Hospitals, pumping stations and data rooms run on mains with a standby generator behind it. When the mains fails, their panel builders need an automatic transfer switch with breakers. It watches both supplies, changes the load from one to the other, and protects against overload and short circuit. It must also rest with both supplies off, and an electrician must be able to work it by hand without power.

The two supplies must never be connected together, even if a contact has welded and someone forces the hand lever. Neutral is not switched. The unit hangs upright in a closed cabinet at up to 40 °C, with supplies entering at the top and load cables leaving at the bottom. It follows IEC 60947-6-1.

| Item | Target or limit |
|---|---|
| Volume | 3,000 a year |
| Works cost | €700 at most |
| Rating | three phases, 400 V, 50 Hz, 400 A |
| Short circuit | breaks 50 kA |
| Insulation | 6 kV impulse, pollution degree 3 |
| Terminal temperature rise | 70 K at most |
| Room in the cabinet | 680 wide, 400 high, 210 deep (mm) |
| Mass | 25 kg at most |
| Fixing, given | four M8 screws, 510 mm across by 300 mm up |
| Cables, given | 240 mm², lug M12; 578 N pull along the cable, 250 N outward on a lug |
| Change of supply | 3 s at most |
| Own consumption while changing | 35 W at most |
| Force by hand | 100 N at most |
| Misuse by hand | 150 N at the lever's end against a welded breaker |
| Life | 8,000 transfers |

**Design reasoning**

**What the brief asks of the mechanism**

There are three rest positions: main on, both off, standby on. The hard cases are a 50 kA fault, a cable leaning on its terminal, and 150 N on the lever while a contact is welded. With a 150 mm lever that last case is 150 × 0.15 = 22.5 N m on the hand shaft.

**1. Two breakers side by side, drive between them**

Each breaker is 150 wide and 257 high. Stacked, two need 514 mm of height, and the cabinet gives 400. Side by side at 316 centres they span 466 mm, and the 82 mm controller fits on the right.

The motor is 60 mm long. In front of the toggles, whose tips reach 181 mm from the wall, it would end at 241 mm against a limit of 210. So it goes into the 166 mm gap between the breakers, behind the gears.

**2. Our own breaker, made twice**

A bought breaker usually gives a drive only its handle to work on, and a handle can't be trusted when contacts weld. I need a port in the case that reads the contacts themselves. The cost aim builds both breakers from the same pieces, so one set of moulds and dies makes 6,000 a year.

**3. One motor, two racks, and grooves that wait**

A rocker tying the toggles in opposition would be cheapest, but it has no both-off position. A fork with slack has one, but leaves the idle toggle free to be moved.

Instead a 24-tooth pinion, module 2, moves two sliders opposite ways by 24 × π/2 = 37.7 mm for a quarter turn. A groove in each slider turns a crank of 18 mm and a swing arm that carries the toggle through 42°. One side of the groove closes the breaker. The other is an idle run that holds it off. The crest between them presses the tripped mechanism 4° past its latch, so passing through off resets it.

A 20 W synchronous gear motor gives 2.5 N m at 30 rpm. Through gears of 20 and 50 teeth the shaft gets 0.95 × 2.5 × 2.5 = 5.9 N m and turns 72° a second.

For work by hand, pushing the shaft in 5 mm frees a cross pin from the gear wheel.

**4. A second interlock that believes only the contacts**

While a breaker's contacts are closed, a spring holds a steel bolt in a window of that breaker's slider. Opening contacts push it out through a glass-fibre rod, which insulates the bolt from the pole. If they weld, the slider stops 13.5 mm before off, which is 32° of shaft, and the other breaker stays off.

The misuse case puts 22.5 N m / 24 mm = 938 N on the slider.
- Bolt edge, 3 × 3 mm: 104 MPa.
- Rack tooth, 3 mm thick: 938 / (3 × 2 × 0.48) = 326 MPa. This rules out mild steel, so the sliders are nitrided 42CrMo4.
- Lever rod, 10 mm, at its bend: 150 × 135 / 98 = 206 MPa, so S355.

**5. A current path that opens itself on a fault**

Extension bars are copper, 30 × 8, at 1.7 A/mm² over their full width. The line conductor is 30 × 4, at 3.3 A/mm² likewise. It folds back under its tip, so fault current throws the contact arm open and drives the arc into nine steel plates a pole.

The tips stand 63 mm from the crossbar's axis. Opening 25° gives 2 × 63 × sin 12.5° = 27 mm of gap at their middle. Tips are silver and tin oxide, against welding. On the load side a brass heater, necked from 28 to 14 mm, warms the bimetal; a yoke and armature answer short circuits.

The M10 terminal screw clamps only bar to conductor. Two M4 screws from behind therefore hold each pad on the case. At 250 N outward, the outer screw sees about 250 × 59.5 / 24 = 620 N, or 71 MPa.

**6. Processes that follow the count**

- Case, lid, crossbar, trip bar and toggle: pressed BMC, which insulates and doesn't soften beside a heater at 110 °C. It asks for draft and for bearings open to the seam.
- Base and front cover: punched and bent steel. Housing walls, tray and brackets, needed once per unit: laser-cut, which saves dies.
- Swing arms, side plates and handle levers, 6,000 to 12,000 a year: progressive dies; the bearings in side plates and levers are reamed afterwards. Links, cranks and the 162,000 arc plates: blanked.
- Shafts, arm studs and the springs' grooved pins: turned free-cutting steel. Gears: hobbed and nitrided 42CrMo4.
- Controller housing: moulded PC-ABS V0.

**7. Bought parts**

Gear motor and capacitor, microswitches, sintered bushes, dowel pins, clips, electronic transformers, displays, fuse holders, connectors and fasteners.

**8. Order of assembly**

1. Fit the welded and coated base with nuts, studs, neutral blocks, sockets and deck wiring.
2. Build each breaker from its open front: conductors, trip unit, mechanism, arc chutes, then the lid.
3. Build the drive on the bench: cranks, swing arms and sliders, then bracket and shaft, then motor and gears. Wire it before the indicator covers the switches.
4. Set the breakers on the base, lower the drive between them and bolt through.
5. Fit the interlock's rods, bolts and springs from behind.
6. Add bars, sensing leads, controller, cover and hand lever.

**9. Check against the brief**

| Target | Verdict |
|---|---|
| Cost | Not costed. Identical breakers, one motor and laser-cut single sheets serve it |
| Room | To be checked with shrouds and lead fuses, for which (400 − 346) / 2 = 27 mm is left above and below; without them 610 × 346 × 185 mm, bars and dial label included, hand lever stowed |
| Mass | To be weighed; estimated at 22 kg |
| Fixing | Met: four keyholes at 510 × 300, slots 10 wide |
| Temperature rise at 400 A | To be tested |
| 50 kA | To be tested |
| 6 kV, pollution degree 3 | Missed at the sensing header: its phase pins stand 6.35 − 2.1 = 4.25 mm apart, and 400 V needs at least 5 mm of creepage. Header and socket need wider spaced poles; then to be tested. Neighbouring bars are 18 mm apart |
| Cable loads | Lug holes of 13 fit M12; strength to be tested |
| Change of supply | Open until motor and gears are worked out anew; the present ones take 180° / 72 = 2.5 s of travel at the motor's 30 rpm. That the new ones keep their speed through a reset is to be tested |
| Consumption | To be measured on the reworked drive; for the present one: motor 20 W, controller supplies 2 × 5 W at their outputs; 34 W even if these are only 70% efficient |
| Hand force | To be tested with the stronger main springs; with the present ones an estimated 4.8 N m at mid-grip, 105 mm out, is 46 N |
| Misuse | Stresses as in decision 4; to be tested |
| Life | To be tested |
| Neutral | Met: the breakers have three poles, and neutral goes only to the controller and through it to the motor |
| IEC 60947-6-1 | Not shown yet; its type tests must follow the changes below |

Trade-offs I accept, save where I name a change; the model below lacks these changes, and the release waits for them:
- The motor's 5.9 N m stands against an estimated 4.8 N m for a reset, so grooves and pivots must stay greased. At 85% voltage at most about 5.9 × 0.85 = 5.0 N m is left, which is too close, so motor and gears must change as in the next point.
- The main springs close the contacts with an estimated margin of only 1.2 even when the pins are greased, and the contact springs have about the same against fatigue. Weakly closed contacts burn, so the main springs need more force and the contact springs less stress; motor and gears must then be worked out anew within 35 W and 3 s, at 85% voltage too, the standard's lower limit.
- The reset goes only 4° past the latch, so play in the slider train counts; its tolerances must be added up before release.
- After a trip the window still shows the drive's position; only the controller reports the trip.
- The sensing leads have no fuse before the controller, and two phases of each supply have none at all, so each supply's four leads get a wrap and a route of their own. A short in the controller could still start a fire, so each phase lead needs a fuse at its bar that breaks 50 kA.
- The interlock's bolts come out from behind, so the unit must leave the wall before the drive can be removed.
- Each breaker has load bars of its own and nothing in the unit joins them, so the panel builder must link the two sets phase by phase in the cabinet. The buyer has still to be asked about this; if he declines, the unit needs link bars of its own.
- Bars are bare and rely on the cabinet. The hand lever is worked with the cabinet open, so bars and lugs need insulating shrouds that leave the arc vents free; the temperature rise has to be tested with them on.

design.py (build123d, millimetres) builds the pieces and their assembly, and ends with product, the parts list, where each made piece names the folder of its shop programs. Its other words: bodies: what moves as one, the first standing still; joins: how the copies of a body hold; joints: a tree, each at 0 in the pose drawn; stops: copies that meet at the end of a range; loops: pins that close a linkage; couples: gears, screws, belts and cables; followers: pushed along until they touch; springs: their two ends; cables: drawn only; order: each copy with the way it comes from, and how far; show: about six seconds of the product at work; stands: false if it is held, hung or bolted down; mounted: what a wall, door or bench holds; yearly: how many are made in a year; spec: the ratings, loads, sizes and flows of such a product; drives: what moves each axis; tools: tool points with their payload; harnesses: wires and cables with their ends, holds and runs, cut to length. Part 1 of 6:

FILE: design.py
"""Automatic transfer switch: two three-pole 400 A breakers, one motor drive, one controller.

Sizes are in the panel's frame: x to the right of the hand shaft, y up from the base's middle,
z out from the cabinet's mounting plate. A breaker's sizes count from the middle of its back.
Levers and links are drawn flat about their pivot, with x along the breaker and y out from it.
"""

from math import acos, asin, atan2, cos, degrees, dist, pi, radians, sin, sqrt, tan

from build123d import *


def polar(radius, angle, origin=(0, 0)):
    return (origin[0] + radius * cos(radians(angle)), origin[1] + radius * sin(radians(angle)))


def turned(point, angle, origin=(0, 0)):
    """Where a point of a lever lies when the lever stands at that angle on its pivot."""
    return polar(point[1], angle + 90, polar(point[0], angle, origin))


def less(point, origin):
    return (point[0] - origin[0], point[1] - origin[1], *point[2:])


def heading(start, end):
    return degrees(atan2(end[1] - start[1], end[0] - start[0]))


def meet(a, reach_a, b, reach_b):
    """The joint of two links from a and b, on the left of the way from a to b."""
    span = dist(a, b)
    return polar(reach_a, heading(a, b) + degrees(acos((reach_a**2 + span**2 - reach_b**2) / (2 * reach_a * span))), a)


def swing_angle(handle):
    """How far a swing arm leans when the breaker's handle in its window leans by that angle."""
    return handle + degrees(asin((SWING_Z - HANDLE_AT[1]) * sin(radians(handle)) / SWING_R))


# General
SHEET = 2
BEND = 2  # inside radius
DRAFT = 0.6
SHUT_OFF = 3  # draft of the edges at which a mould's core shuts on its cavity
ROOT = 0.8  # inside corners of injection mouldings
RUN = 0.1  # play of a pin in a reamed hole
SLIDE = 0.04  # play of a shaft in its bush
TIGHT = 0.03  # interference of a pressed stud
UNDER = 0.02  # a pressed dowel's hole is reamed so much under its size
FILM = 0.2
LEAD_IN = 0.4  # chamfer at the end of a shaft
SIDES = (-1, 1)
CLEARANCE = {3: 3.4, 3.5: 3.9, 4: 4.5, 5: 5.5, 6: 6.6, 10: 11}

# Base
BASE_LEFT, BASE_RIGHT, BASE_H = -240, 370, 330
BASE_CORNER = 10
DECK, DECK_H = 23, 270
MOUNT_X, MOUNT_W, MOUNT_H = -190, 510, 300
KEYHOLE_SLOT, KEYHOLE_EYE, KEYHOLE_RUN = 10, 20.5, 19.5
EARTH_AT = (22, -153)
BRIDGE_L, BRIDGE_W, BRIDGE_H = 30, 16, 5  # it ends short of the base's edge
EARTH_HOLE = 8  # for a weld nut DIN 929 on the bridge, which leaves the screw length for a lug 5 thick
LEAD_HOLE, LEAD_HOLE_Z, LEAD_HOLE_SHIFT = 8, 11.5, 5
GROMMET_HOLE = 12

# Breaker case and lid
BREAKER_SPACING = 316
BREAKER_W, BREAKER_H, BREAKER_D = 150, 257, 97
SEAM = 65
POLE_PITCH = 48
POLES = (-POLE_PITCH, 0, POLE_PITCH)
ROOM_W, ROOM_L, FLOOR = 43.4, 194, 5  # a pole's compartment at the seam
POCKET_Y, POCKET_W, LID_POCKET_W, LID_POCKET_R = 101, 31.4, 27.4, 2.5
POCKET_MOUTH, POCKET_MOUTH_D = 34.6, 2.5  # at the seam; the mouths of the case's pockets flare toward it
BOLT_X, BOLT_Y, BOLT_HOLE = 22, 109.5, 6.6
LID_SCREW_X, LID_SCREW_SEAT, LID_SCREW_WELL = 70, 87, 10
SHROUD_HOLE_AT, SHROUD_HOLE = (68.5, 118), 2.5
GROOVE_Y, GROOVE_D, GROOVE_MOUTH = 124.5, 6.5, 4  # for the phase barriers
GROOVE_SEAT, GROOVE_SEAT_D = (10, 11.5), 2  # a sunk field round each groove in the lid's face
LID_WALL = 3.5
LID_ROOT, LID_CORNER = LID_WALL / 2, 2.5  # its inside corners: at the ceilings and the raised fields' feet, and upright
PLATEAU_Z, PLATEAU_L = 103.5, 146
CHANNEL_X, CHANNEL_W = 28.5, 12  # between the lid's raised fields
CREST_W, CREST_R = 44, 73.5
SIDE_RECESSES, SIDE_RECESS_Z = [(44, 1.2), (20, 3)], 79  # length and depth
SIDE_LINE_Y = -23
BACK_SHEET_W, BACK_SHEET_L, BACK_SHEET_T = 143, 182, 1.5
SCREW_SEAT, SCREW_WELL = 6, 8.8  # of the screws that come in from the back
LID_PILOT, LID_PILOT_L = 3.4, 18
TERMINAL_WELL, TERMINAL_CORE = 14.5, (30, 22)  # room for the screw's tip, and the coring behind it
SIGNAL_POST, SIGNAL_PEG, SIGNAL_PILOT, SIGNAL_PILOT_L = 7.4, (3, 5), 2.3, 13
TONGUE_T, TONGUE_GAP = 3, 0.8  # the lid's tongues end so far over the bent conductors
LAP_Y, LAP_L, LAP_T, LAP_H = 50, 88, 1.6, 3  # tongue and groove between the arc chambers
SHROUD_GUIDE = (1, 2.5)
VENT_W, VENT_PITCH, VENT_TOP = 3.8, 8, 86  # the width is that at the seam
FLAP_W, FLAP_L, FLAP_T = 22, 48, 0.5
WIRE_NOTCH_Y, WIRE_NOTCH, WIRE_WAY = -34.5, (6.8, 9), (3, 38, 11)  # the way leads along the wall from the auxiliary switch's tabs
ACCESS_W, ACCESS_TOP, SEAL = 10, 58, (22, 26)  # the bimetals are set through slots under sealing labels
BARRIER_Y, BARRIER_T, BARRIER_TOP = 36.8, 2.5, 25  # between each arc chamber and the mechanism
BUTTRESS_W, BUTTRESS_TOP = 14, 27  # takes the cable's pull off a conductor's rise
TEST_LABEL_AT, TEST_LABEL = (-110, 47), (14, 25)

# Current path
BAR_W, BAR_T = 30, 8
BAR_ROOT, BAR_TIP = 102, 173
BAR_SPLAY, BAR_KNEE = 10, 135
LUG_HOLE, LUG_HOLE_Y = 13, 156.5  # for a cable lug M12
TERMINAL_Y, TERMINAL_Z, TERMINAL_END = 113, 36, 126
CONDUCTOR_W, CONDUCTOR_T, CONDUCTOR_SEAT, CONDUCTOR_RISE = 30, 4, 10, 92.5
LOOP_Y, LOOP_END = 48, 70  # the line conductor folds back under its tip, so that a fault throws arm and arc toward the chute
CONDUCTOR_NUTS = [(9 * s, 76) for s in SIDES]
CONDUCTOR_TOP, LOOP_TOP = CONDUCTOR_SEAT + CONDUCTOR_T, CONDUCTOR_SEAT + 4 * CONDUCTOR_T
HEATER_W, HEATER_SEAT, HEATER_END = 28, 11, -40  # the load conductor, of brass
HEATER_NECK, HEATER_NECK_Y = 14, (-80, -100)  # its neck warms the bimetal
HEATER_SCREWS = [(9 * s, -68) for s in SIDES]
HEATER_TOP = HEATER_SEAT + CONDUCTOR_T
PALM_L, PALM_T, PALM_SCREWS = 23, 4, [(7.5 * s, -57.5) for s in SIDES]  # the braids' palm is bolted on the heater
TERMINAL_SEAT = TERMINAL_Z - CONDUCTOR_T
PAD_SCREWS, PAD_SCREW_SEAT = [(10 * s, 8 * s) for s in SIDES], 19.5  # two screws from the back hold each terminal's pad down on the case
CONTACT_Y, TIP_L, TIP_T, FIXED_TIP_W = 57, 14, 3, 14
ARM_T = 8
ARM_TAIL, ARM_BELLY, ARM_CRANK = 3, 8.5, 4  # its underside below the pin, and above it at the tip
ARM_OUTLINE = [(-35, -ARM_TAIL, 2), (-10, -ARM_TAIL, 3), (-5, -ARM_BELLY, 3), (11, -ARM_BELLY, 6), (32, ARM_CRANK, 6), (54, ARM_CRANK), (57, 10, 2), (54, 15, 3),
               (40, 18.5, 10), (26, 18.5, 10), (12, 11.5, 10), (-35, 11.5, 4)]

# Arc chute
CHUTE_Y, CHUTE_L, CHUTE_W = 66, 32, 36
CHUTE_PLATES, CHUTE_FIRST, CHUTE_PITCH, CHUTE_T = 9, 30.5, 3.8, 1.5
CHUTE_NOTCH_W, CHUTE_NOTCH_L, CHUTE_VEE = 13, 17, 8
CHUTE_TAB, CHUTE_TAB_PITCH = 5, 16
CHEEK_T = 1.5
CHEEK_H = BREAKER_D - LID_WALL - FLOOR - 0.2
RUNNER_L, RUNNER_W = 18, 28
RIB, RIB_H = (5, 3), 40
SCREEN_Y, SCREEN_W, SCREEN_ARCH = CHUTE_Y + CHUTE_L / 2 + RIB[1] + 2.1, 41.6, 11.5
SCREEN_HOLE, SCREEN_PITCH, SCREEN_HOLES, SCREEN_BLIND = 3.5, 6.5, (5, 8), 29  # its blind foot covers the conductor's rise

# Crossbar
CROSSBAR_AT, CROSSBAR_D = (-6, 36), 14
CARRIER_W, CARRIER_SLOT = 25.4, 8.3
CARRIER_OUTLINE = [(-3, 8, 2), (-9.4, 3, 2), (-9.5, 0), (-8.5, -18.5), (-8.4, -29.5, 2), (8, -29.5, 2), (25.5, -21.5, 2), (28, 0), (27.8, 14, 2), (23.5, 18.4, 2), (15.5, 18.4, 2)]
CARRIER_BACK = CARRIER_OUTLINE[0], CARRIER_OUTLINE[-1]  # the slope that meets the stop pin
ARM_PIN, LINK_PIN = (16, -8), (21, 12)
ARM_THROW = 11  # how far an arm can give against its spring
OPEN_ANGLE, OVERTRAVEL = 25, 2.3  # each from where the tips first touch
CONTACT_SPRING_D, CONTACT_SPRING_WIRE, CONTACT_SPRING_L, CONTACT_SPRING_FREE = 13, 2, 16.5, 18.2

# Toggle mechanism; its pins, nose and sear are greased
PIN, SMALL_PIN = 5, 4
UPPER_LINK_L, LOWER_LINK_L, LINK_W = 22, 20, 10
CRADLE_T = 3  # also of the latch and the lower link
UPPER_LINK_X, LEVER_X, FRAME_X = 1.6, 15.6, 18  # inner faces
KNEE_PIN_L, LEVER_PIN_L, HOOK_GROOVE = 26, 35, (4, 2)  # grooves in knee pin and hanger pin keep the main springs in their places
CRADLE_AT, CRADLE_PIN_AT = (36, 80), (2.5, 87)  # with the cradle's nose under the latch
RESET_THROW = 4  # in off, the reset pin presses the cradle so far past the latch
RESET_SLOPE = 61  # its seat is so steep that the pin meets it only after the main springs have folded the knee
TAIL_ANGLE, TAIL_W = 22, 6  # the cradle's tail keeps the latch back after a trip
HANDLE_AT, HANDLE_THROW = (0, 56), 21
SPRING_PIN_R, SPRING_PIN_ANGLE, RESET_PIN_R, RESET_PIN_ANGLE = 59.5, 84, 46, 125
LEVER_TOP, LEVER_BRIDGE, LEVER_HUB = 66, 22, 9
SHIELD_R, SHIELD_T, SHIELD_W, SHIELD_ANGLE = 67, 2.5, 28, 47
TOGGLE_W, TOGGLE_T, TOGGLE_R = 16, 10, 102
STUB, STUB_R, TOGGLE_SEAT = (11, 6), 77, 87
MAIN_SPRING_D, MAIN_SPRING_WIRE, MAIN_SPRING_X, MAIN_SPRING_FREE = 11, 1.8, 9.8, 40
NOSE_AT, NOSE_CATCH = (-45, 70), 2
LATCH_AT = (-50, 55)
LATCH_SET, LATCH_HELD, LATCH_THROW = 4, 11.7, 14  # from its rest on the cradle: against the sear, on the tail, and thrown clear
LATCH_EYE, FRAME_EYE = (0.5, 7.2), (-18, 52)
ANCHOR_D, ANCHOR_RIDGES, ANCHOR_L, ANCHOR_HEAD = 2, 2.15, 8, (3.5, 1.2)  # grooved pins ISO 8746, which the latch spring hooks on
LATCH_SPRING_D, LATCH_SPRING_WIRE, LATCH_SPRING_FREE = 5, 0.8, 25.5
SPACER_D, SPACER_BORE, SPACER_L = 8, 5.2, FRAME_X - CRADLE_T / 2 - RUN
STUD_HEAD = (6.5, 1.2)
FOOT_Y, FOOT_L, FOOT_SCREW_X, FOOT_TOE = 27, 12, 12, 6
FRAME_OUTLINE = [(33, 60, 5), (42, 74, 5), (42, 86, 5), (30, 86, 5), (12, 65, 5), (-57, 61, 5), (-57, 49, 5), (-33, 45, 5)]

# Trip unit
TRIP_AT, TRIP_D, TRIP_JOURNAL, TRIP_THROW = (-76, 61), 10, 7.6, 12
TRIP_L = 2 * POLE_PITCH + 30
SEAR_ANGLE, SEAR_R, SEAR_CATCH, SEAR_W = 55, 10, 1, 10
SEAR_BACK = [turned(p, SEAR_ANGLE) for p in (polar(2, 90 - SEAR_ANGLE, (SEAR_R, SEAR_CATCH / 2)), (SEAR_R - 1, 4.5), (0, 4.5))]
PADDLE_W, PADDLE_T, PADDLE_L = 20, 3, 22
ARMATURE_W, ARMATURE_TOP, ARMATURE_FOOT = 40, 11, 31  # below the trip bar
ARMATURE_RIVET_X, ARMATURE_RIVET, RIVET_HOLE = 5, 17, 3.1
YOKE_GAP, YOKE_L, YOKE_T, YOKE_TOP = 34, 23, 3, 40
BIMETAL_W, BIMETAL_T, BIMETAL_Y, BIMETAL_FOOT, BIMETAL_H, BIMETAL_COLLAR = 28, 1.2, -84, 12.5, 42, 1
BIMETAL_RIVETS = [(4.5 * s, -76.2) for s in SIDES]
SET_SCREW_L, SET_SCREW_Z, SET_SCREW_GAP = 10, 53, 0.2
TRIP_SPRING_D, TRIP_SPRING_WIRE, TRIP_SPRING_L, TRIP_SPRING_ARM, TRIP_SPRING_FREE = 6, 0.6, 16, 9, 23
PICK_UP_D, PICK_UP_L, PICK_UP_BOSS, PICK_UP_Z = 8, 20, 16, 72  # a set screw over the trip spring sets the short-circuit pick-up
TRIP_LUG_W, TRIP_LUG_T, PEG_L = 8, 4, 3
BUTTON_X, BUTTON_D, BUTTON_STEM, BUTTON_HEAD, BUTTON_GUIDE, BUTTON_SEAT, BUTTON_PROUD = -58, 6, 4, 5, 82, 87, 2
BUTTON_ARM = 11
BUTTON_AT = (BUTTON_X, TRIP_AT[0] - BUTTON_ARM)
BUTTON_STROKE, BUTTON_CLIP = 2.2, (3.2, 7, 0.6)  # groove, outside and thickness to DIN 6799
BUTTON_SPRING_D, BUTTON_SPRING_WIRE, BUTTON_SPRING_L, BUTTON_SPRING_FREE = 5.5, 0.45, BREAKER_D + BUTTON_PROUD - BUTTON_HEAD - BUTTON_SEAT, 10.5

# Places in the mechanism, with the contacts open
OPEN_LINK_PIN = turned(LINK_PIN, OPEN_ANGLE, CROSSBAR_AT)
SHUT_LINK_PIN = turned(LINK_PIN, -OVERTRAVEL, CROSSBAR_AT)
OPEN_CRADLE_PIN = turned(less(CRADLE_PIN_AT, CRADLE_AT), RESET_THROW, CRADLE_AT)
OPEN_KNEE = meet(OPEN_LINK_PIN, LOWER_LINK_L, OPEN_CRADLE_PIN, UPPER_LINK_L)
SHUT_KNEE = meet(SHUT_LINK_PIN, LOWER_LINK_L, CRADLE_PIN_AT, UPPER_LINK_L)
TRIPPED_KNEE = meet(OPEN_LINK_PIN, LOWER_LINK_L, CRADLE_AT, dist(CRADLE_AT, SHUT_KNEE))
KNEE_THROW = RESET_THROW + heading(CRADLE_PIN_AT, SHUT_KNEE) - heading(OPEN_CRADLE_PIN, OPEN_KNEE)
CRADLE_THROW = RESET_THROW + (heading(CRADLE_AT, SHUT_KNEE) - heading(CRADLE_AT, TRIPPED_KNEE)) % 360
ARM_AT = turned(ARM_PIN, OPEN_ANGLE, CROSSBAR_AT)
SPRING_PIN_AT = polar(SPRING_PIN_R, SPRING_PIN_ANGLE + HANDLE_THROW, HANDLE_AT)
RESET_PIN_AT = polar(RESET_PIN_R, RESET_PIN_ANGLE + HANDLE_THROW, HANDLE_AT)
BACK_ANGLE = heading(*CARRIER_BACK)
STOP_PIN_AT = turned(turned((8, PIN / 2), BACK_ANGLE, CARRIER_BACK[0]), OPEN_ANGLE, CROSSBAR_AT)
FRAME_HOLES = {CRADLE_AT: PIN - UNDER, LATCH_AT: PIN - UNDER, STOP_PIN_AT: PIN - UNDER, HANDLE_AT: SMALL_PIN, FRAME_EYE: ANCHOR_D}
LEVER_HOLES = {(0, 0): SMALL_PIN + 2 * RUN, polar(SPRING_PIN_R, SPRING_PIN_ANGLE): PIN, polar(RESET_PIN_R, RESET_PIN_ANGLE): SMALL_PIN - UNDER}

# Microswitch V3
V3_L, V3_H, V3_T = 27.8, 15.9, 10.3
V3_HOLES = [(-11.1, 5.15), (11.1, -5.15)]
V3_PLUNGER, V3_STROKE = (6.3, 10.75), 2.2
V3_HINGE, V3_TILT, V3_SWING, V3_LEVER, V3_ROLLER = (-11.5, 8.2), 6.89, 6.8, 25, 4.8
V3_ROLLER_AT = turned((V3_LEVER, 1.2 + V3_ROLLER / 2), V3_TILT, V3_HINGE)
V3_TAB, V3_TABS = (0.5, 4.8), [(-9, -15.9), (21.9, 4.5), (21.9, -1.5)]  # common, closed, open
AUX_X, ALARM_X = 50.2, 54
BAY_WALL, BAY_FLOOR = 2.5, 2  # both signal switches lie in a walled bay of the lid, shut off from the pole
SIGNAL_Z, SIGNAL_PRESS = SEAM + BAY_FLOOR, 1.7  # open contacts press the auxiliary switch, and the resting trip bar the alarm switch
FINGER_W, FINGER_T, FINGER_END = 9, 8, 4.5  # on crossbar and trip bar
ADJUSTER_D, ADJUSTER_L, ADJUSTER_PROUD = 4, 12, 4.5  # a screw in each finger presses a signal switch, is set to a gauge by the slot in its tail, and is locked with lacquer
ADJUSTER_HEAD, ADJUSTER_FLAT, ADJUSTER_RAMP = (10, 3.2), 3, 35  # its head's cone pushes the switch's plunger in as the lid goes on
ADJUSTER_SLOT, ADJUSTER_THREAD_END = (0.6, 1.2), 3.9
AUX_FINGER_Y, ALARM_FINGER_Y = -2, TRIP_AT[0] + FINGER_T / 2
SIGNAL_REACH = ADJUSTER_PROUD - SIGNAL_PRESS + V3_PLUNGER[1]
AUX_AT = (AUX_X, AUX_FINGER_Y - SIGNAL_REACH, SIGNAL_Z)
ALARM_AT = (ALARM_X, ALARM_FINGER_Y + SIGNAL_REACH, SIGNAL_Z)  # it looks the other way
AUX_ADJUSTER = (AUX_X + V3_PLUNGER[0], *less((AUX_FINGER_Y, SIGNAL_Z + V3_T / 2), CROSSBAR_AT))  # where the screw leaves its finger, from the pivot
ALARM_ADJUSTER = (ALARM_X - V3_PLUNGER[0], *less((ALARM_FINGER_Y, SIGNAL_Z + V3_T / 2), TRIP_AT))
BAY_ENDS = [y + s * (V3_H / 2 + 2 * RUN) for s, (_, y, _) in zip(SIDES, (ALARM_AT, AUX_AT))]
P_CLIP_D, P_CLIP_W, P_CLIP_T, P_CLIP_HOLE, P_CLIP_REACH = 3.2, 10, 1.2, 3.2, 10  # grips the signal lead's sleeve under a screw of the bay floor
P_CLIP_AT = (56, WIRE_NOTCH_Y, SIGNAL_Z + P_CLIP_T + P_CLIP_D / 2)
BAY_SCREWS = [(33, -27), (P_CLIP_AT[0], WIRE_NOTCH_Y - P_CLIP_REACH)]

# Swing arms and side plates
TAB_X, TAB_W, TAB_END = 23, 20, 118.5
SIDE_PLATE_X = TAB_X + TAB_W / 2  # outer face
SIDE_PLATE_L, SIDE_PLATE_H, SIDE_PLATE_PEAK = 170, 13, 80
SWING_Z, SWING_R, SWING_T, SWING_W, SWING_WEB = 110, 42, 3, 61.4, 28
SWING_THROW = swing_angle(HANDLE_THROW)
SWING_WINDOW = (18, 13)
JOURNAL, JOURNAL_FLATS, JOURNAL_EYE, ARM_SHAFT_D = 10, 8, 10, 12
SHAFT_FLATS = JOURNAL_FLATS - RUN  # they go into the punched holes of cranks and swing arms
CRANK_R, CRANK_T, CRANK_OFF = 18, 4, 40  # in off it is far from its dead centre, and the breaker's springs press the slider onto the mechanism base
FOLLOWER_D, FOLLOWER_L = 6, 12
DWELL, RELIEF, RELIEF_RADII = 3, 2.3, (15, 10)  # the groove's crest resets the breaker; the idle run lies so much lower that the latch takes the springs
CLIP_GROOVE, CLIP_T, CLIP_GROOVE_W = 6, 0.7, 0.75  # DIN 6799
CLIP_PLAY = 0.3  # between a clip and the plate that it keeps, for the plate's rolling tolerance

# Drive housing; like the front cover it is centred on the hand shaft
SHAFT_Y = 3
HOUSING_W, HOUSING_H = 162, 186
HOUSING_FLANGE_X, HOUSING_FLANGE_Y = -33, 107
HOUSING_SCREWS = [(-15, 102), (60, 102)]
HOUSING_EAR_X, HOUSING_EAR_Z, HOUSING_FRONT = 93, 121.5, 136
TRAY_Z = 104  # the mechanism base's front face
TRAY_T, TRAY_FLANGE, TRAY_LUG = 3, 14, 80  # it is flanged all round, and the side flanges rise to the cranks' bearings

# Drive
SHAFT_D, SHAFT_THROW = 12, 90
SQUARE, SQUARE_Z, HEAD_D, HEAD_Z, SHAFT_FRONT = 12, 172, 16, 160, 184
RACK_MODULE, PINION_TEETH, PINION_W, PINION_HUB, PINION_ROOT = 2, 24, 9, 8, 1
GEAR_MODULE, WHEEL_TEETH, MOTOR_TEETH, WHEEL_W = 1.5, 50, 20, 8
BACKLASH = 0.1  # off each tooth
PINION_R = RACK_MODULE * PINION_TEETH / 2
STROKE = PINION_R * radians(SHAFT_THROW)
CLUTCH_STROKE, CLUTCH_ROOT, HUB_D, CROSS_PIN = 5, 0.5, 20, 4
WHEEL_Z = TRAY_Z - CLUTCH_STROKE - WHEEL_W
WHEEL_HUB_L, MOTOR_GEAR_W, MOTOR_GEAR_Z = 23, 9, WHEEL_Z - 1
MOTOR_CLIP = (5, 11, CLIP_T)  # groove, outside and thickness to DIN 6799
CIRCLIP_GROOVE, CIRCLIP_GROOVE_W = 19, 1.3  # DIN 471
CLUTCH_PIN_Z = WHEEL_Z - WHEEL_HUB_L + CROSS_PIN / 2
PINION_PIN_Z = TRAY_Z + PINION_W + PINION_HUB / 2
SHAFT_BACK = CLUTCH_PIN_Z - 6
SLIDER_T, SLIDER_BEND, SLIDER_L, SLIDER_X, SLIDER_TOP, SLIDER_CORNER = 3, 7.5, 104, 70, 154, 34
GUIDE_X, GUIDE_PITCH, GUIDE_D, GUIDE_HEAD = 48, 64, 10, (15, 3)
GUIDE_STUD, GUIDE_THREAD, GUIDE_SLOT = 6, (2.5, 12), (1.6, 1.5)  # a lock nut M6 draws the guide pin's shoulder against the slider, while a screwdriver holds its head
MOTOR_Y = SHAFT_Y - GEAR_MODULE * (WHEEL_TEETH + MOTOR_TEETH) / 2
MOTOR_D, MOTOR_L, MOTOR_SHAFT, MOTOR_FLAT, MOTOR_BOSS = 68, 60, 8, 3, 18
MOTOR_RPM, MOTOR_NM = 30, 2.5
MOTOR_BLOCK, MOTOR_BLOCK_Y, MOTOR_BLOCK_Z = (32, 16), 38, -48  # its terminal block
MOTOR_CLAMPS = [(k - 2.5) * 5 for k in range(6)]  # a bridged pair for the standby winding and one for the main, then neutral and earth
MOTOR_SCREWS = [(24 * sx, 12 * sy) for sx in SIDES for sy in SIDES]
PLATE_POST, PLATE_MARGIN = 16, 7
PLATE_Z = TRAY_Z - PLATE_POST - SHEET
PLATE_POSTS = [(34 * s, y) for s in SIDES for y in (-73, 42)]
CAPACITOR_AT, BOND_AT = (0, 37), (34, -25)  # on the motor plate's back, so that the drive is wired on the bench
CAPACITOR, CAPACITOR_EAR, CAPACITOR_RIM = (37, 23, 13), 24.5, 1.5
BUSH_L, BUSH_FLANGE, BUSH_WALL = {SHAFT_D: 8, HUB_D: 15}, 3, 3
CIRCLIP_Z = WHEEL_Z - BUSH_L[HUB_D] - RUN - CIRCLIP_GROOVE_W
BRACKET_Z, BRACKET_W, BRACKET_L, BRACKET_LEG, BRACKET_FOOT = 128, 92, 100, 38, 16
BRACKET_SCREWS = [(11 * sx, SHAFT_Y + 59 * sy) for sx in SIDES for sy in SIDES]
LIMIT_POST, LIMIT_SET = (3.2, 6, 6), 1.5  # each limit switch stands on two spacers, and is set toward the cam in slots
LIMIT_Z = BRACKET_Z + LIMIT_POST[2]
LIMIT_ANGLES = (SHAFT_THROW, 0, -SHAFT_THROW)  # main on, both off, standby on
CAM_R, CAM_LIFT, CAM_GAP, CAM_Z, CAM_H, CAM_WALL = 16, 2.6, 0.4, 136.5, 14.5, 2.5
CAM_HUB, CAM_GUIDE, CAM_ROOT, CAM_PIN_Z, SMALL_CROSS_PIN = 18, 10, 1, 155.5, 3
LIMIT_AT = (-V3_ROLLER_AT[0], -CAM_R - CAM_GAP - V3_ROLLER / 2 - V3_ROLLER_AT[1])
CLUTCH_SPRING_D, CLUTCH_SPRING_WIRE, CLUTCH_SPRING_FREE = 20, 1.5, 27
CLUTCH_SPRING_L = CAM_Z + CAM_H - CAM_WALL - BRACKET_Z - BUSH_FLANGE
FLAG_Z, FLAG_R, FLAG_T, FLAG_ANGLE, FLAG_WELL, FLAG_HUB, FLAG_PIN_Z = 182, 52, 2, 125, 21.5, 21, 165
ON_FLAG_RADII, ON_FLAG_ANGLE = (18, 50), 120  # the window shows red wherever the shaft is not in off
SHAFT_PINS = {CLUTCH_PIN_Z: CROSS_PIN, PINION_PIN_Z: CROSS_PIN, CAM_PIN_Z: SMALL_CROSS_PIN, FLAG_PIN_Z: SMALL_CROSS_PIN}

# Interlock: unless a breaker's contacts stand open, a sprung bolt stands in a window of its slider and keeps the drive on that side of off
FEELER_X, FEELER_W, FEELER_T, FEELER_R = 66, 5, 9, 19  # a finger on each end of the crossbar; the one next to the drive pushes a rod out of the case's back
ROD_D, ROD_L, ROD_BOSS, ROD_BOSS_TOP, ROD_HOLE = 5, 31.5, 9, 21, 7
LOCK_X, LOCK_Y, LOCK_W, LOCK_T, LOCK_BEND = 59.5, -24, 14, 3, 6
LOCK_PLAY, LOCK_LEAD_IN, LOCK_CLEAR = 0.3, 1, 1.5  # pushed back, its tip lies so far under the slider
LOCK_FROM = 13.5  # the slider's travel from off at which the bolt stops it: past where the contacts snap open, short of the reset
LOCK_SPRING_X, LOCK_POST = 80, 18
LOCK_SPRING_D, LOCK_SPRING_WIRE, LOCK_SPRING_FREE = 6, 0.5, 17
ROD_X = BREAKER_SPACING / 2 - FEELER_X
LOCK_Z = DECK + turned((-FEELER_R, 0), OPEN_ANGLE, CROSSBAR_AT)[1] - FEELER_T / 2 - ROD_L  # the front of its foot, which lies behind the deck
LOCK_STROKE, LOCK_SPRING_Z = DECK - SHEET - LOCK_Z, DECK - LOCK_POST

# Front cover
COVER_W, COVER_T, COVER_R, COVER_FRONT, COVER_BACK = 466, 1.5, 13, 185, 122.3
COVER_PLAY = 0.5  # over each wall of the housing
COVER_H = HOUSING_H + 2 * (COVER_PLAY + COVER_T)
COVER_NOTCH_L, COVER_NOTCH_Z = 156, 133
COVER_SCREW_X, COVER_SCREW_Z = 85, 128
SHAFT_HOLE, WINDOW, WINDOW_Y = 24, (15, 26), 33
DIAL, DIAL_HOLE = (182, 98), 32
WARNING_AT, WARNING = (6, 71), (70, 44)

# Hand lever, stowed on the cover's right end
HAND_ROD, HAND_L, HAND_BEND, HAND_NECK = 10, 150, 15, 32
HAND_AT = (245, 61, 142)
SOCKET_D, SOCKET_L, SOCKET_DEPTH, SOCKET_CHIP_ROOM, SOCKET_SQUARE, SOCKET_CORNER = 20, 26, 11, 1, SQUARE + 2 * RUN, 1
GRIP_D, GRIP_L, GRIP_BORE = 14, 90, 9.8
HOLDER_L, HOLDER_T, HOLDER_SCREW_Z = 30, 2.2, 15
HOLDER_JAW, HOLDER_MOUTH = 1.8, 7.2
HOLDER_Y = HAND_AT[1] - HAND_BEND - HOLDER_L / 2  # the lever hangs by its bend
HOLDER_BACK = COVER_W / 2 - HAND_AT[0]

# Sensing leads
NEUTRAL_AT, NEUTRAL_W, NEUTRAL_H, NEUTRAL_FOOT = (109, 113), 13, 11, 12
NEUTRAL_PLATE, NEUTRAL_BOSS, NEUTRAL_PILOT, NEUTRAL_HOLE = 2.5, 8, (2.9, 8.2), 4
INSERT_D, INSERT_L = 6, 6  # M5
LUG_ANGLE, LUG_T, LUG_BARREL, LUG_RISE = 36, 0.8, 4, 3.2
LUG_NECK = {10: 16, 5: 8.5, 4: 8}
SLEEVE_D, SLEEVE_L, MARKER_L, LEAD_D = 6.2, 12, 9, 2.4
LOOP_TOPS, NEUTRAL_LOOP = [(-29, 152), (-24, 155), (-23, 154)], 148  # from each pole's middle
LOOP_RISES, LOOP_FALL = (10, 7, 6), [(-16, 154, 33), (-5, 149, 17), (0, 141, LEAD_HOLE_Z)]  # a phase lead runs on so far past its marker, and so down to its grommet
BRAID_DRAW = 2.5  # in the outer poles the braids' bows are drawn in, away from the interlock's fingers
BRAID_D, BRAID_ROOT, BRAID_BOW = 11, (-31, 1), (-33, 42)  # two bare braids a pole, each 60 mm2 of 0.07 strands: their place on the arm, and the top of their slack

# What holds and connects the harnesses
TIE_ANCHOR, TIE_FOOT, TIE_REACH, TIE_BRIDGE = (19, 9.5, 5), 2, 11, 6  # its bridge lies so far beside its stud
TIE_MOUNT = (12.5, 3.2)  # side and height
TIE_SLOT, TIE_BAR = (2, 5), 6  # in sheet a tie goes through a slot and round the edge, so far away
LEAD_TIES = (22, 80)  # behind the deck each sensing lead is tied so far to the right of its grommet, at that height
MAIN_TIES = [(x, 47) for x in (50, 165, 280)]  # the main supply's leads pass below the standby's
MOTOR_TIES = [(x, -80) for x in (270, 180, 90)]
SIGNAL_TIES = [(275, -5), (200, -5), (125, -54), (30, -54), (-35, -54)]
SPLICE_X, SOCKET_TURN = 298, 5.5  # where the inputs' commons are spliced, and the depth at which wires turn into the deck's sockets
MOTOR_LANE, MOTOR_GROMMET_Z = 47, 82  # the motor's lead runs behind the motor plate, between motor and interlock bolt
PLATE_TIES = (-62, -24, 32)
BRACKET_TIES = (24, 18)  # from the shaft: along its upper edge, and along each side, away from the switch
OFF_LANE, OFF_TIE_Y, OFF_GROMMET_Z = -6, -73, 112  # the both-off lead leaves between the sliders, apart from the motor's
SIGNAL_SOCKETS, MOTOR_SOCKET, OFF_SOCKET = [(-68, -54), (248, -54)], (MOTOR_LANE, -113), (OFF_LANE, -113)  # each breaker and the drive plug into the deck
MOTOR_PLUG, SIGNAL_PLUG, OFF_PLUG = (9.6, 9.6, 9), (6.9, 6.9, 6), (6.9, 3.9, 6)  # noses of Mini-Fit Jr. 2 x 2, Micro-Fit 3.0 2 x 2 and 2 x 1
PLUG_SHROUD, PLUG_SEAT, PLUG_CATCH = 1.2, 3, 0.4  # a socket's wall, its floor over the deck, and its catch for the plug's latch

# Controller
CONTROL_X, CONTROL_FRONT = 325, 114
SHELL_W, SHELL_H, SHELL_R, SHELL_EDGE, SHELL_WALL, SHELL_DRAFT = 78, 160, 4, 2, 2.5, 1
BEZEL_W, BEZEL_H, BEZEL_D, BEZEL_R, BEZEL_EDGE = 82, 164, 21, 10, 3
BEZEL_Z = CONTROL_FRONT - BEZEL_D
BEZEL_SKIRT, BEZEL_LAP, BEZEL_PLAY = 3, 2, 0.3
FLUTE_X, FLUTE_Y, FLUTE_W, FLUTE_END, FLUTE_R = 25, 76, 10, 68, 1.2  # y is that of its floor
CONTROL_SCREW_Z = 31
DOCK_W, DOCK_H, DOCK_T, DOCK_TAB_W, DOCK_TAB_H = 74, 138, 1.5, 9, 13  # the bracket that the controller is plugged onto
DOCK_PILOTS, DOCK_PILOT = [(-25, 30), (25, -30)], 4  # pins through bracket and deck place it for welding
SPRUE_ROOM = 10  # a hole in the bracket clears the stub of the shell's sprue
SERIAL_FIELD, SERIAL_FIELD_Z, SERIAL_FIELD_D = (20, 12), 54, 1.3
SHELL_CORNER, SHELL_ROOT, FLUTE_WALL, RIDGE_CORNER, RIDGE_EDGE = 2.4, 1, 2, 3, 1.8  # inside
HOOK_W, HOOK_NECK, HOOK_BARB, HOOK_HEAD, HOOK_Z, HOOK_PLAY = 8, 1.2, 0.5, 3.5, 66, 0.25  # the bezel's snap hooks
HOOK_STRIP = 0.22  # the barb springs past the mould's core by so much, which keeps the hook's root thin
GUSSET_T, GUSSET_H, GUSSET_END, HOOK_ROOT = 1.4, 4, 80, 0.3
BOARD_BOSS, BOARD_PILOT, BOARD_PILOT_L = 5.9, 2.4, 11.7
MEMBRANE = (70, 142)
LENS, LENS_Y, LENS_T, LENS_SEAT = (67, 39), 41.5, 1, 0.8
DISPLAY, DISPLAY_X, DISPLAY_Y = (31, 18, 9), 16, 50
KEY, KEY_PROUD, KEY_STROKE = 10, 0.8, 0.25
KEY_FLANGE, KEY_SWITCH_H, KEY_LEGS = (12, 1.2), 5, (3.25, 2.25)
KEY_PLAY = 0.4  # between a key's flange and the bezel
KEYS = [(x, y) for y in (-19.5, -34) for x in (-21, 0, 21)] + [(0, -48), (0, -62)]
LAMPS, LAMP_D = [(19.5 * s, y) for s in SIDES for y in (19, 4, -1.5)] + [(0, 5), (-30, -32), (-30, -36)], 2.4
MASK, MASK_Y = (64.6, 17.4), 31.9
MASK_LAMPS = [(x, y) for x in (-29.5, -13, 5.5, 24.5) for y in (37.5, 32, 26.5)]
LIGHT_WELL, LIGHT_WELL_Z = LAMP_D + 2, 105  # keeps a lamp's light from its neighbours
FUSES, FUSE_CAP, FUSE_HOLE = [(24.5 * s, -61.5) for s in SIDES], 15, 12.5
FUSE_DEPTH = 34
BOARD_T = 1.6
RIBBON_AT, RIBBON_HEADER = (4, -11.5), (14.9, 5.8, 7)  # JST XH, on both boards
DISPLAY_BOARD_Z, DISPLAY_BOARD = 103.5, (70, 136)  # its front face
DISPLAY_SCREWS = [(28 * s, 64) for s in SIDES] + [(29 * s, -8) for s in SIDES] + [(14 * s, -46) for s in SIDES]
POWER_BOARD_Z, POWER_BOARD = 38, (68, 132)  # its back face
POWER_SCREWS = [(28 * sx, 61 * sy) for sx in SIDES for sy in SIDES]
SOCKET_BACK, SOCKET_FRONT, SOCKET_WELL, SOCKET_FLANGE = 9, 10, 5, 2
SOCKET_FLOAT, SOCKET_BARB, HEADER_LEAD_IN = 0.5, 1.2, 0.8  # a socket floats in the deck, and the header's nose finds it
CONTACT_D, HEADER_PIN_D, HEADER_PIN_L = 3, 2.1, 18
PLUGS, PLUG_PITCH = {3: (0, 47), 4: (-18, -43)}, 6.35  # columns of three poles, and where they stand
TRANSFORMERS, TRANSFORMER, TRANSFORMER_H = [(16.6 * s, 22) for s in SIDES], (32.5, 27.5), 22
FUSE_PADS, FUSE_LEADS = [(20 * s, 52) for s in SIDES], 6  # on the power board, and a pair's spacing
STRIP_POLES, STRIP_PITCH, STRIP_Y = 12, 5.08, -24.5
STRIP_PLUG_L, STRIP_PLUG_H = 10.2, 15  # the body of a plug MSTB 2,5/12-ST-5,08

PANEL = Location((0, 0, BAR_TIP), (90, 0, 0))
UP = (Align.CENTER, Align.CENTER, Align.MIN)
DOWN = (Align.CENTER, Align.CENTER, Align.MAX)


def outline(points):
    """A polygon of (x, y) corners; a third number rounds that corner."""
    with BuildSketch() as sketch:
        Polygon(*[p[:2] for p in points], align=None)
        for x, y, radius in (p for p in points if len(p) == 3):
            fillet(sketch.vertices().sort_by_distance((x, y, 0))[0], radius)
    return sketch.sketch


def both_sides(points):
    """The corners of a right half, followed by their mirror images."""
    return points + [(-p[0], *p[1:]) for p in reversed(points) if p[0]]


def bent(points, thickness, radius):
    """The section of a bent sheet: one face runs along the points, the metal lies on their left."""
    ways = [heading(a, b) for a, b in zip(points, points[1:])]
    near, far = [points[0]], [polar(thickness, ways[0] + 90, points[0])]
    for corner, before, after in zip(points[1:], ways, ways[1:]):
        turn = (after - before + 180) % 360 - 180
        near.append((*corner, radius + thickness * (turn > 0)))
        far.append((*polar(thickness / cos(radians(turn / 2)), before + turn / 2 + 90, corner), radius + thickness * (turn < 0)))
    return outline([*near, points[-1], polar(thickness, ways[-1] + 90, points[-1]), *reversed(far)])


def pads(places, width, height, radius=0):
    with BuildSketch() as sketch:
        with Locations(*places):
            RectangleRounded(width, height, radius) if radius else Rectangle(width, height)
    return sketch.sketch


def discs(places, diameter):
    with BuildSketch() as sketch:
        with Locations(*places):
            Circle(diameter / 2)
    return sketch.sketch


def corners(x, y):
    return [(x * sx, y * sy) for sx in SIDES for sy in SIDES]


def front(z, sketch):
    """The sketch's faces at depth z, looking to the front."""
    return (Plane.XY.offset(z) * sketch).faces()


def back(z, sketch):
    """The sketch's faces at depth z, looking to the wall."""
    return [-face for face in front(z, sketch)]


def across(x, sketch):
    """A sketch of y and z, at x, looking to the right."""
    return (Plane.YZ.offset(x) * sketch).faces()


def along(y, sketch):
    """A sketch of x and z, at y, looking down."""
    return (Plane.XZ.offset(-y) * sketch).faces()


def spun(profile):
    """The half section of a round piece, from corners of (radius, z)."""
    return (Plane.XZ * outline(profile)).faces()


def drafted_slab(section, x, width, parting=Plane.XY):
    """A section of y and z, as wide as given where the mould parts and drafted both ways from there."""
    with BuildPart() as slab:
        extrude((parting * pads([(x, 0)], width, BREAKER_H)).faces(), 50, both=True, taper=DRAFT)
        extrude(across(x, section), width, both=True, mode=Mode.INTERSECT)
    return slab.part


def recess(faces, depth, root, taper=0):
    """The room of a recess from its mouth, rounded at its floor."""
    with BuildPart() as room:
        extrude(faces, depth, taper=taper)
        fillet(room.faces().sort_by(Axis((0, 0, 0), faces[0].normal_at()))[-1].edges(), root)
    return room.part


def outermost(edges, axis):
    """The edges at both ends along that axis."""
    groups = edges.group_by(axis)
    return groups[0] + groups[-1]


def flat_at(part, z):
    """The largest flat face of a part at that height."""
    return part.faces().filter_by(Plane.XY).filter_by_position(Axis.Z, z - 0.01, z + 0.01).sort_by(SortBy.AREA)[-1]


def roots(face):
    """The edges round what stands on a face."""
    return [edge for wire in face.inner_wires() for edge in wire.edges()]


def flats(diameter, width, angle=0):
    """A round section with two flats."""
    with BuildSketch() as sketch:
        Circle(diameter / 2)
        Rectangle(width, diameter, rotation=angle, mode=Mode.INTERSECT)
    return sketch.sketch


def gear(module, teeth, first):
    """Involute teeth of 20 degrees, one of them at the angle first."""
    pitch = module * teeth / 2
    base, root, tip = pitch * cos(radians(20)), pitch - 1.25 * module, pitch + module
    start = max(base, root)

    def half(radius):
        roll = acos(base / radius)
        return degrees((pi * module / 2 - BACKLASH) / (2 * pitch) + tan(radians(20)) - radians(20) - tan(roll) + roll)

    radii = [start + (tip - start) * (k / 4) ** 1.5 for k in range(5)]
    with BuildSketch() as sketch:
        with BuildLine():
            for k in range(teeth):
                middle, step = first + 360 * k / teeth, 360 / teeth
                for s in SIDES:
                    Spline(*[polar(r, middle + s * half(r)) for r in radii])
                    if root < start:
                        Line(polar(root, middle + s * half(start)), polar(start, middle + s * half(start)))
                ThreePointArc(polar(tip, middle - half(tip)), polar(tip, middle), polar(tip, middle + half(tip)))
                ThreePointArc(polar(root, middle + half(start)), polar(root, middle + step / 2), polar(root, middle + step - half(start)))
        make_face()
    return sketch.sketch

def on_side(x, at=(0, 0), angle=0):
    """Stands a flat piece, or a pin, across the breaker with its first face at x."""
    return Pos(x, *at) * Plane.YZ.location * Rot(0, 0, angle)


# Base, housing and cover

BREAKER_X = [s * BREAKER_SPACING / 2 for s in SIDES]
BREAKER_BOLTS = [(x + dx, y) for x in BREAKER_X for dx, y in corners(BOLT_X, BOLT_Y)]
WALL_SCREWS = [(s * x, SHAFT_Y + s * y) for s in (1, -1) for x, y in HOUSING_SCREWS]
NEUTRALS = [(x + NEUTRAL_AT[0], NEUTRAL_AT[1]) for x in BREAKER_X]
LEAD_HOLES = [x + dx + LEAD_HOLE_SHIFT for x in BREAKER_X for dx in (*POLES, 2 * POLE_PITCH)]
CAPACITOR_SCREW = (CAPACITOR_AT[0] - CAPACITOR_EAR, CAPACITOR_AT[1])
PLATE_NUTS = [CAPACITOR_SCREW, BOND_AT]
LOCKS, LOCK_POSTS, RODS, ROD_GUIDES = ([(s * x, LOCK_Y) for s in SIDES] for x in (LOCK_X, LOCK_SPRING_X, ROD_X, FEELER_X))
DOCK_SOCKETS = {columns: (CONTROL_X + x, y) for columns, (x, y) in PLUGS.items()}
DECK_SOCKETS = {MOTOR_PLUG: [MOTOR_SOCKET], SIGNAL_PLUG: SIGNAL_SOCKETS, OFF_PLUG: [OFF_SOCKET]}
GROMMET_TIES = [(x + LEAD_TIES[0], LEAD_TIES[1]) for x in LEAD_HOLES]
DECK_TIES = GROMMET_TIES + MAIN_TIES + MOTOR_TIES + SIGNAL_TIES
TIE_STUDS = [(x, y - TIE_REACH) for x, y in DECK_TIES]
WALL_GROMMETS = [(MOTOR_LANE, MOTOR_GROMMET_Z), (OFF_LANE, OFF_GROMMET_Z)]
CLINCH = {3: (4.2, 6.3, 1.5), 4: (5.4, 7.9, 2), 5: (6.4, 8.7, 2), 6: (8.7, 11, 4)}  # shank, body, height
STANDOFF = 7.1  # M4


def plug_size(columns):
    return columns * PLUG_PITCH + 2, 3 * PLUG_PITCH + 2


def shroud_size(plug):
    return [size + 2 * PLUG_SHROUD for size in plug[:2]]


def plug_pole(columns, column, row, at=None):
    """Where a pole lies, in the controller unless a place is given; columns count from the left, rows from the top."""
    x, y = at or PLUGS[columns]
    return x + (column - (columns - 1) / 2) * PLUG_PITCH, y + (1 - row) * PLUG_PITCH


def make_base():
    edge, step, (ex, ey) = BASE_H / 2, DECK_H / 2 - SHEET, EARTH_AT
    hat = [(-edge, 0), (-step, 0), (-step, DECK - SHEET), (step, DECK - SHEET), (step, 0), (edge, 0)]
    root = (BRIDGE_L - SHEET * tan(pi / 8)) / 2
    bridge = bent(both_sides([(-root - SHEET, 0), (-root, 0), (BRIDGE_H - root, BRIDGE_H)]), SHEET, 0.5)
    slots = [(MOUNT_X + x, s * MOUNT_H / 2) for x in (0, MOUNT_W) for s in SIDES]
    with BuildPart() as base:
        extrude(across(BASE_LEFT, bent(hat, SHEET, BEND)), BASE_RIGHT - BASE_LEFT)
        chamfer(base.edges().filter_by(Axis.Z).filter_by(lambda e: abs(e.center().Y) > edge - 1), BASE_CORNER)
        with BuildSketch():
            with Locations(*[(x + KEYHOLE_RUN / 2, y) for x, y in slots]):
                SlotCenterToCenter(KEYHOLE_RUN, KEYHOLE_SLOT)
            add(discs([(x + KEYHOLE_RUN, y) for x, y in slots], KEYHOLE_EYE))
            add(discs(BREAKER_BOLTS, CLINCH[6][0]))
            add(discs(WALL_SCREWS, CLINCH[4][0]))
            add(discs([(CONTROL_X + x, y) for x, y in DOCK_PILOTS], DOCK_PILOT))
            add(discs([(x - dx, y) for x, y in NEUTRALS for dx in (0, NEUTRAL_FOOT)], NEUTRAL_HOLE))
            for columns, at in DOCK_SOCKETS.items():
                add(pads([at], *(size + 2 * SOCKET_FLOAT for size in plug_size(columns))))
            for plug, places in DECK_SOCKETS.items():
                add(pads(places, *(size + 2 * SOCKET_FLOAT for size in shroud_size(plug))))
            add(discs(TIE_STUDS, 4))  # the studs' heads lie flush under the breakers
            add(discs(RODS, ROD_HOLE) + discs(LOCK_POSTS, CLINCH[3][0]))  # for the interlock
            add(pads([(s * (LOCK_X + LOCK_BEND / 2), LOCK_Y) for s in SIDES], LOCK_T + LOCK_BEND + 2 * LOCK_LEAD_IN, LOCK_W + 2 * LOCK_PLAY))
            add(pads([EARTH_AT], BRIDGE_L, BRIDGE_W))
        extrude(amount=DECK, mode=Mode.SUBTRACT)
        extrude(along(ey + BRIDGE_W / 2, Pos(ex, 0) * bridge), BRIDGE_W)  # the earth screw's bridge
        extrude(discs([EARTH_AT], EARTH_HOLE), DECK, mode=Mode.SUBTRACT)
        extrude(along(DECK_H / 2, discs([(x, LEAD_HOLE_Z) for x in LEAD_HOLES], LEAD_HOLE)), SHEET, mode=Mode.SUBTRACT)
    return base.part


def make_housing_wall():
    inner, half = HOUSING_H / 2 - SHEET, HOUSING_W / 2
    ear, top = HOUSING_EAR_Z - DECK, HOUSING_FRONT - DECK
    wall = both_sides([(half, 0), (half, ear, 1), (HOUSING_EAR_X, ear, 2), (HOUSING_EAR_X, top, 3)])
    flange = [(HOUSING_FLANGE_X, inner), (half, inner), (half, HOUSING_FLANGE_Y, 3), (HOUSING_FLANGE_X, HOUSING_FLANGE_Y, 3)]
    with BuildPart() as housing:
        extrude(across(HOUSING_FLANGE_X, bent([(inner, 3 * SHEET), (inner, 0), (HOUSING_FLANGE_Y, 0)], SHEET, BEND)), half - HOUSING_FLANGE_X)
        extrude(outline(flange), 3 * SHEET, mode=Mode.INTERSECT)
        with BuildSketch(Plane.XZ.offset(-HOUSING_H / 2)):
            add(outline(wall))
            Rectangle(HOUSING_W, 1, mode=Mode.SUBTRACT)
            with Locations((HOUSING_FLANGE_X - SHEET, 0)):  # the bend and its relief
                Rectangle(HOUSING_W, SHEET + BEND + 1, align=Align.MIN, mode=Mode.SUBTRACT)
            add(discs([(s * COVER_SCREW_X, COVER_SCREW_Z - DECK) for s in SIDES], CLINCH[3][0]), mode=Mode.SUBTRACT)
        extrude(amount=SHEET)
        extrude(discs(HOUSING_SCREWS, CLEARANCE[4]), SHEET, mode=Mode.SUBTRACT)
    return housing.part


def make_lower_housing_wall():
    with BuildPart() as housing:
        add(make_housing_wall())
        extrude(along(HOUSING_H / 2, discs([(-x, z - DECK) for x, z in WALL_GROMMETS], GROMMET_HOLE)), SHEET, mode=Mode.SUBTRACT)
    return housing.part


def make_front_cover():
    depth, half = COVER_FRONT - COVER_BACK, COVER_H / 2
    with BuildPart() as cover:
        extrude(across(0, bent([(half, -depth), (half, 0), (-half, 0), (-half, -depth)], COVER_T, COVER_R - COVER_T)), COVER_W / 2, both=True)
        with BuildSketch():
            Circle(SHAFT_HOLE / 2)
            add(pads([(0, WINDOW_Y)], *WINDOW, 2))
        extrude(amount=-COVER_T, mode=Mode.SUBTRACT)
        extrude(along(half, discs([(s * COVER_SCREW_X, COVER_SCREW_Z - COVER_FRONT) for s in SIDES], CLEARANCE[3])), COVER_H, mode=Mode.SUBTRACT)
    return cover.part


def make_left_cover_end():
    rim, notch = COVER_H / 2 - COVER_T, COVER_NOTCH_L / 2
    with BuildPart() as end:
        extrude(outline(both_sides([(notch, COVER_NOTCH_Z, 6), (notch, COVER_BACK, 1), (rim, COVER_BACK), (rim, COVER_FRONT - COVER_T, COVER_R - COVER_T)])), COVER_T)
    return end.part


def make_right_cover_end():
    with BuildPart() as end:
        add(make_left_cover_end())
        extrude(discs(HOLDER_SCREWS, CLINCH[3][0]), COVER_T, mode=Mode.SUBTRACT)
    return end.part


def make_dial_label():
    with BuildPart() as label:
        with BuildSketch():
            RectangleRounded(*DIAL, 4)
            Circle(DIAL_HOLE / 2, mode=Mode.SUBTRACT)
            add(pads([(0, WINDOW_Y)], *WINDOW, 2), mode=Mode.SUBTRACT)
        extrude(amount=FILM)
    return label.part


def film(width, height, thickness=FILM, radius=1):
    with BuildPart() as sheet:
        with BuildSketch():
            RectangleRounded(width, height, radius)
        extrude(amount=thickness)
    return sheet.part


def make_warning_label():
    return film(*WARNING)


def make_test_label():
    return film(*TEST_LABEL)


def make_neutral_block():
    with BuildPart() as block:
        extrude(pads([(-NEUTRAL_FOOT / 2, 0)], NEUTRAL_W + NEUTRAL_FOOT, NEUTRAL_W, NEUTRAL_W / 2 - 0.5), NEUTRAL_PLATE)
        extrude(discs([(0, 0)], NEUTRAL_W - 1), NEUTRAL_H, taper=1)
        extrude(discs([(-NEUTRAL_FOOT, 0)], NEUTRAL_BOSS), NEUTRAL_H - 1, taper=1)
        extrude(pads([(-NEUTRAL_FOOT / 2, 0)], NEUTRAL_FOOT, 2), NEUTRAL_H - 3, taper=1)
        fillet(roots(flat_at(block, NEUTRAL_PLATE)), ROOT / 2)
        Cylinder(NEUTRAL_HOLE / 2 - RUN, SHEET, align=DOWN)  # a peg against turning
        extrude(back(NEUTRAL_H, discs([(0, 0)], INSERT_D)), INSERT_L, mode=Mode.SUBTRACT)
        extrude(back(NEUTRAL_H, discs([(0, 0)], CLEARANCE[5])), NEUTRAL_H - SHEET, taper=1, mode=Mode.SUBTRACT)
        extrude(discs([(-NEUTRAL_FOOT, 0)], NEUTRAL_PILOT[0]), NEUTRAL_PILOT[1], taper=DRAFT, mode=Mode.SUBTRACT)
    return block.part


def extension_bar(splay):
    half, root, knee, tip = BAR_W / 2, BAR_ROOT - TERMINAL_Y, BAR_KNEE - TERMINAL_Y, BAR_TIP - TERMINAL_Y
    right = [(half, knee, 4), (half + splay, knee + splay + 2, 4)] if splay else []
    left = [(splay - half, knee + splay + 2, 4), (-half, knee, 4)] if splay else []
    with BuildPart() as bar:
        with BuildSketch():
            add(outline([(-half, root, 1.5), (half, root, 1.5), *right, (splay + half, tip, 1.5), (splay - half, tip, 1.5), *left]))
            Circle(CLEARANCE[10] / 2, mode=Mode.SUBTRACT)
            add(discs([(splay, LUG_HOLE_Y - TERMINAL_Y)], LUG_HOLE), mode=Mode.SUBTRACT)
        extrude(amount=BAR_T / 2, both=True)
    return bar.part


def make_straight_bar():
    return extension_bar(0)


def make_splayed_bar():
    return extension_bar(BAR_SPLAY)


# Hand lever

HOLDER_SCREWS = [(HOLDER_Y + s * (HOLDER_L / 2 - 6), HAND_AT[2] + HOLDER_SCREW_Z) for s in SIDES]


def make_hand_lever():
    with BuildPart() as lever:
        with BuildLine(Plane.YZ):
            FilletPolyline((-HAND_L, 0), (0, 0), (0, -HAND_NECK), radius=HAND_BEND)
        with BuildSketch(Plane.XZ.offset(HAND_L)):
            Circle(HAND_ROD / 2)
        sweep()
    return lever.part


def make_lever_socket():
    bore, rod, floor = SQUARE / 2, (HAND_ROD + RUN) / 2, SOCKET_DEPTH + SOCKET_CHIP_ROOM
    with BuildPart() as socket:
        revolve(spun([(bore, 0), (SOCKET_D / 2, 0), (SOCKET_D / 2, SOCKET_L), (rod, SOCKET_L), (rod, floor + (bore - rod) * tan(radians(20))), (bore, floor)]), Axis.Z)
        chamfer(socket.edges().group_by(Axis.Z)[0].sort_by(SortBy.LENGTH)[-1], 2 * LEAD_IN)
        extrude(pads([(0, 0)], SOCKET_SQUARE, SOCKET_SQUARE, SOCKET_CORNER), SOCKET_DEPTH, mode=Mode.SUBTRACT)
    return socket.part


def make_lever_grip():
    with BuildPart() as grip:
        extrude(discs([(0, 0)], GRIP_D) - discs([(0, 0)], GRIP_BORE), GRIP_L)
    return grip.part
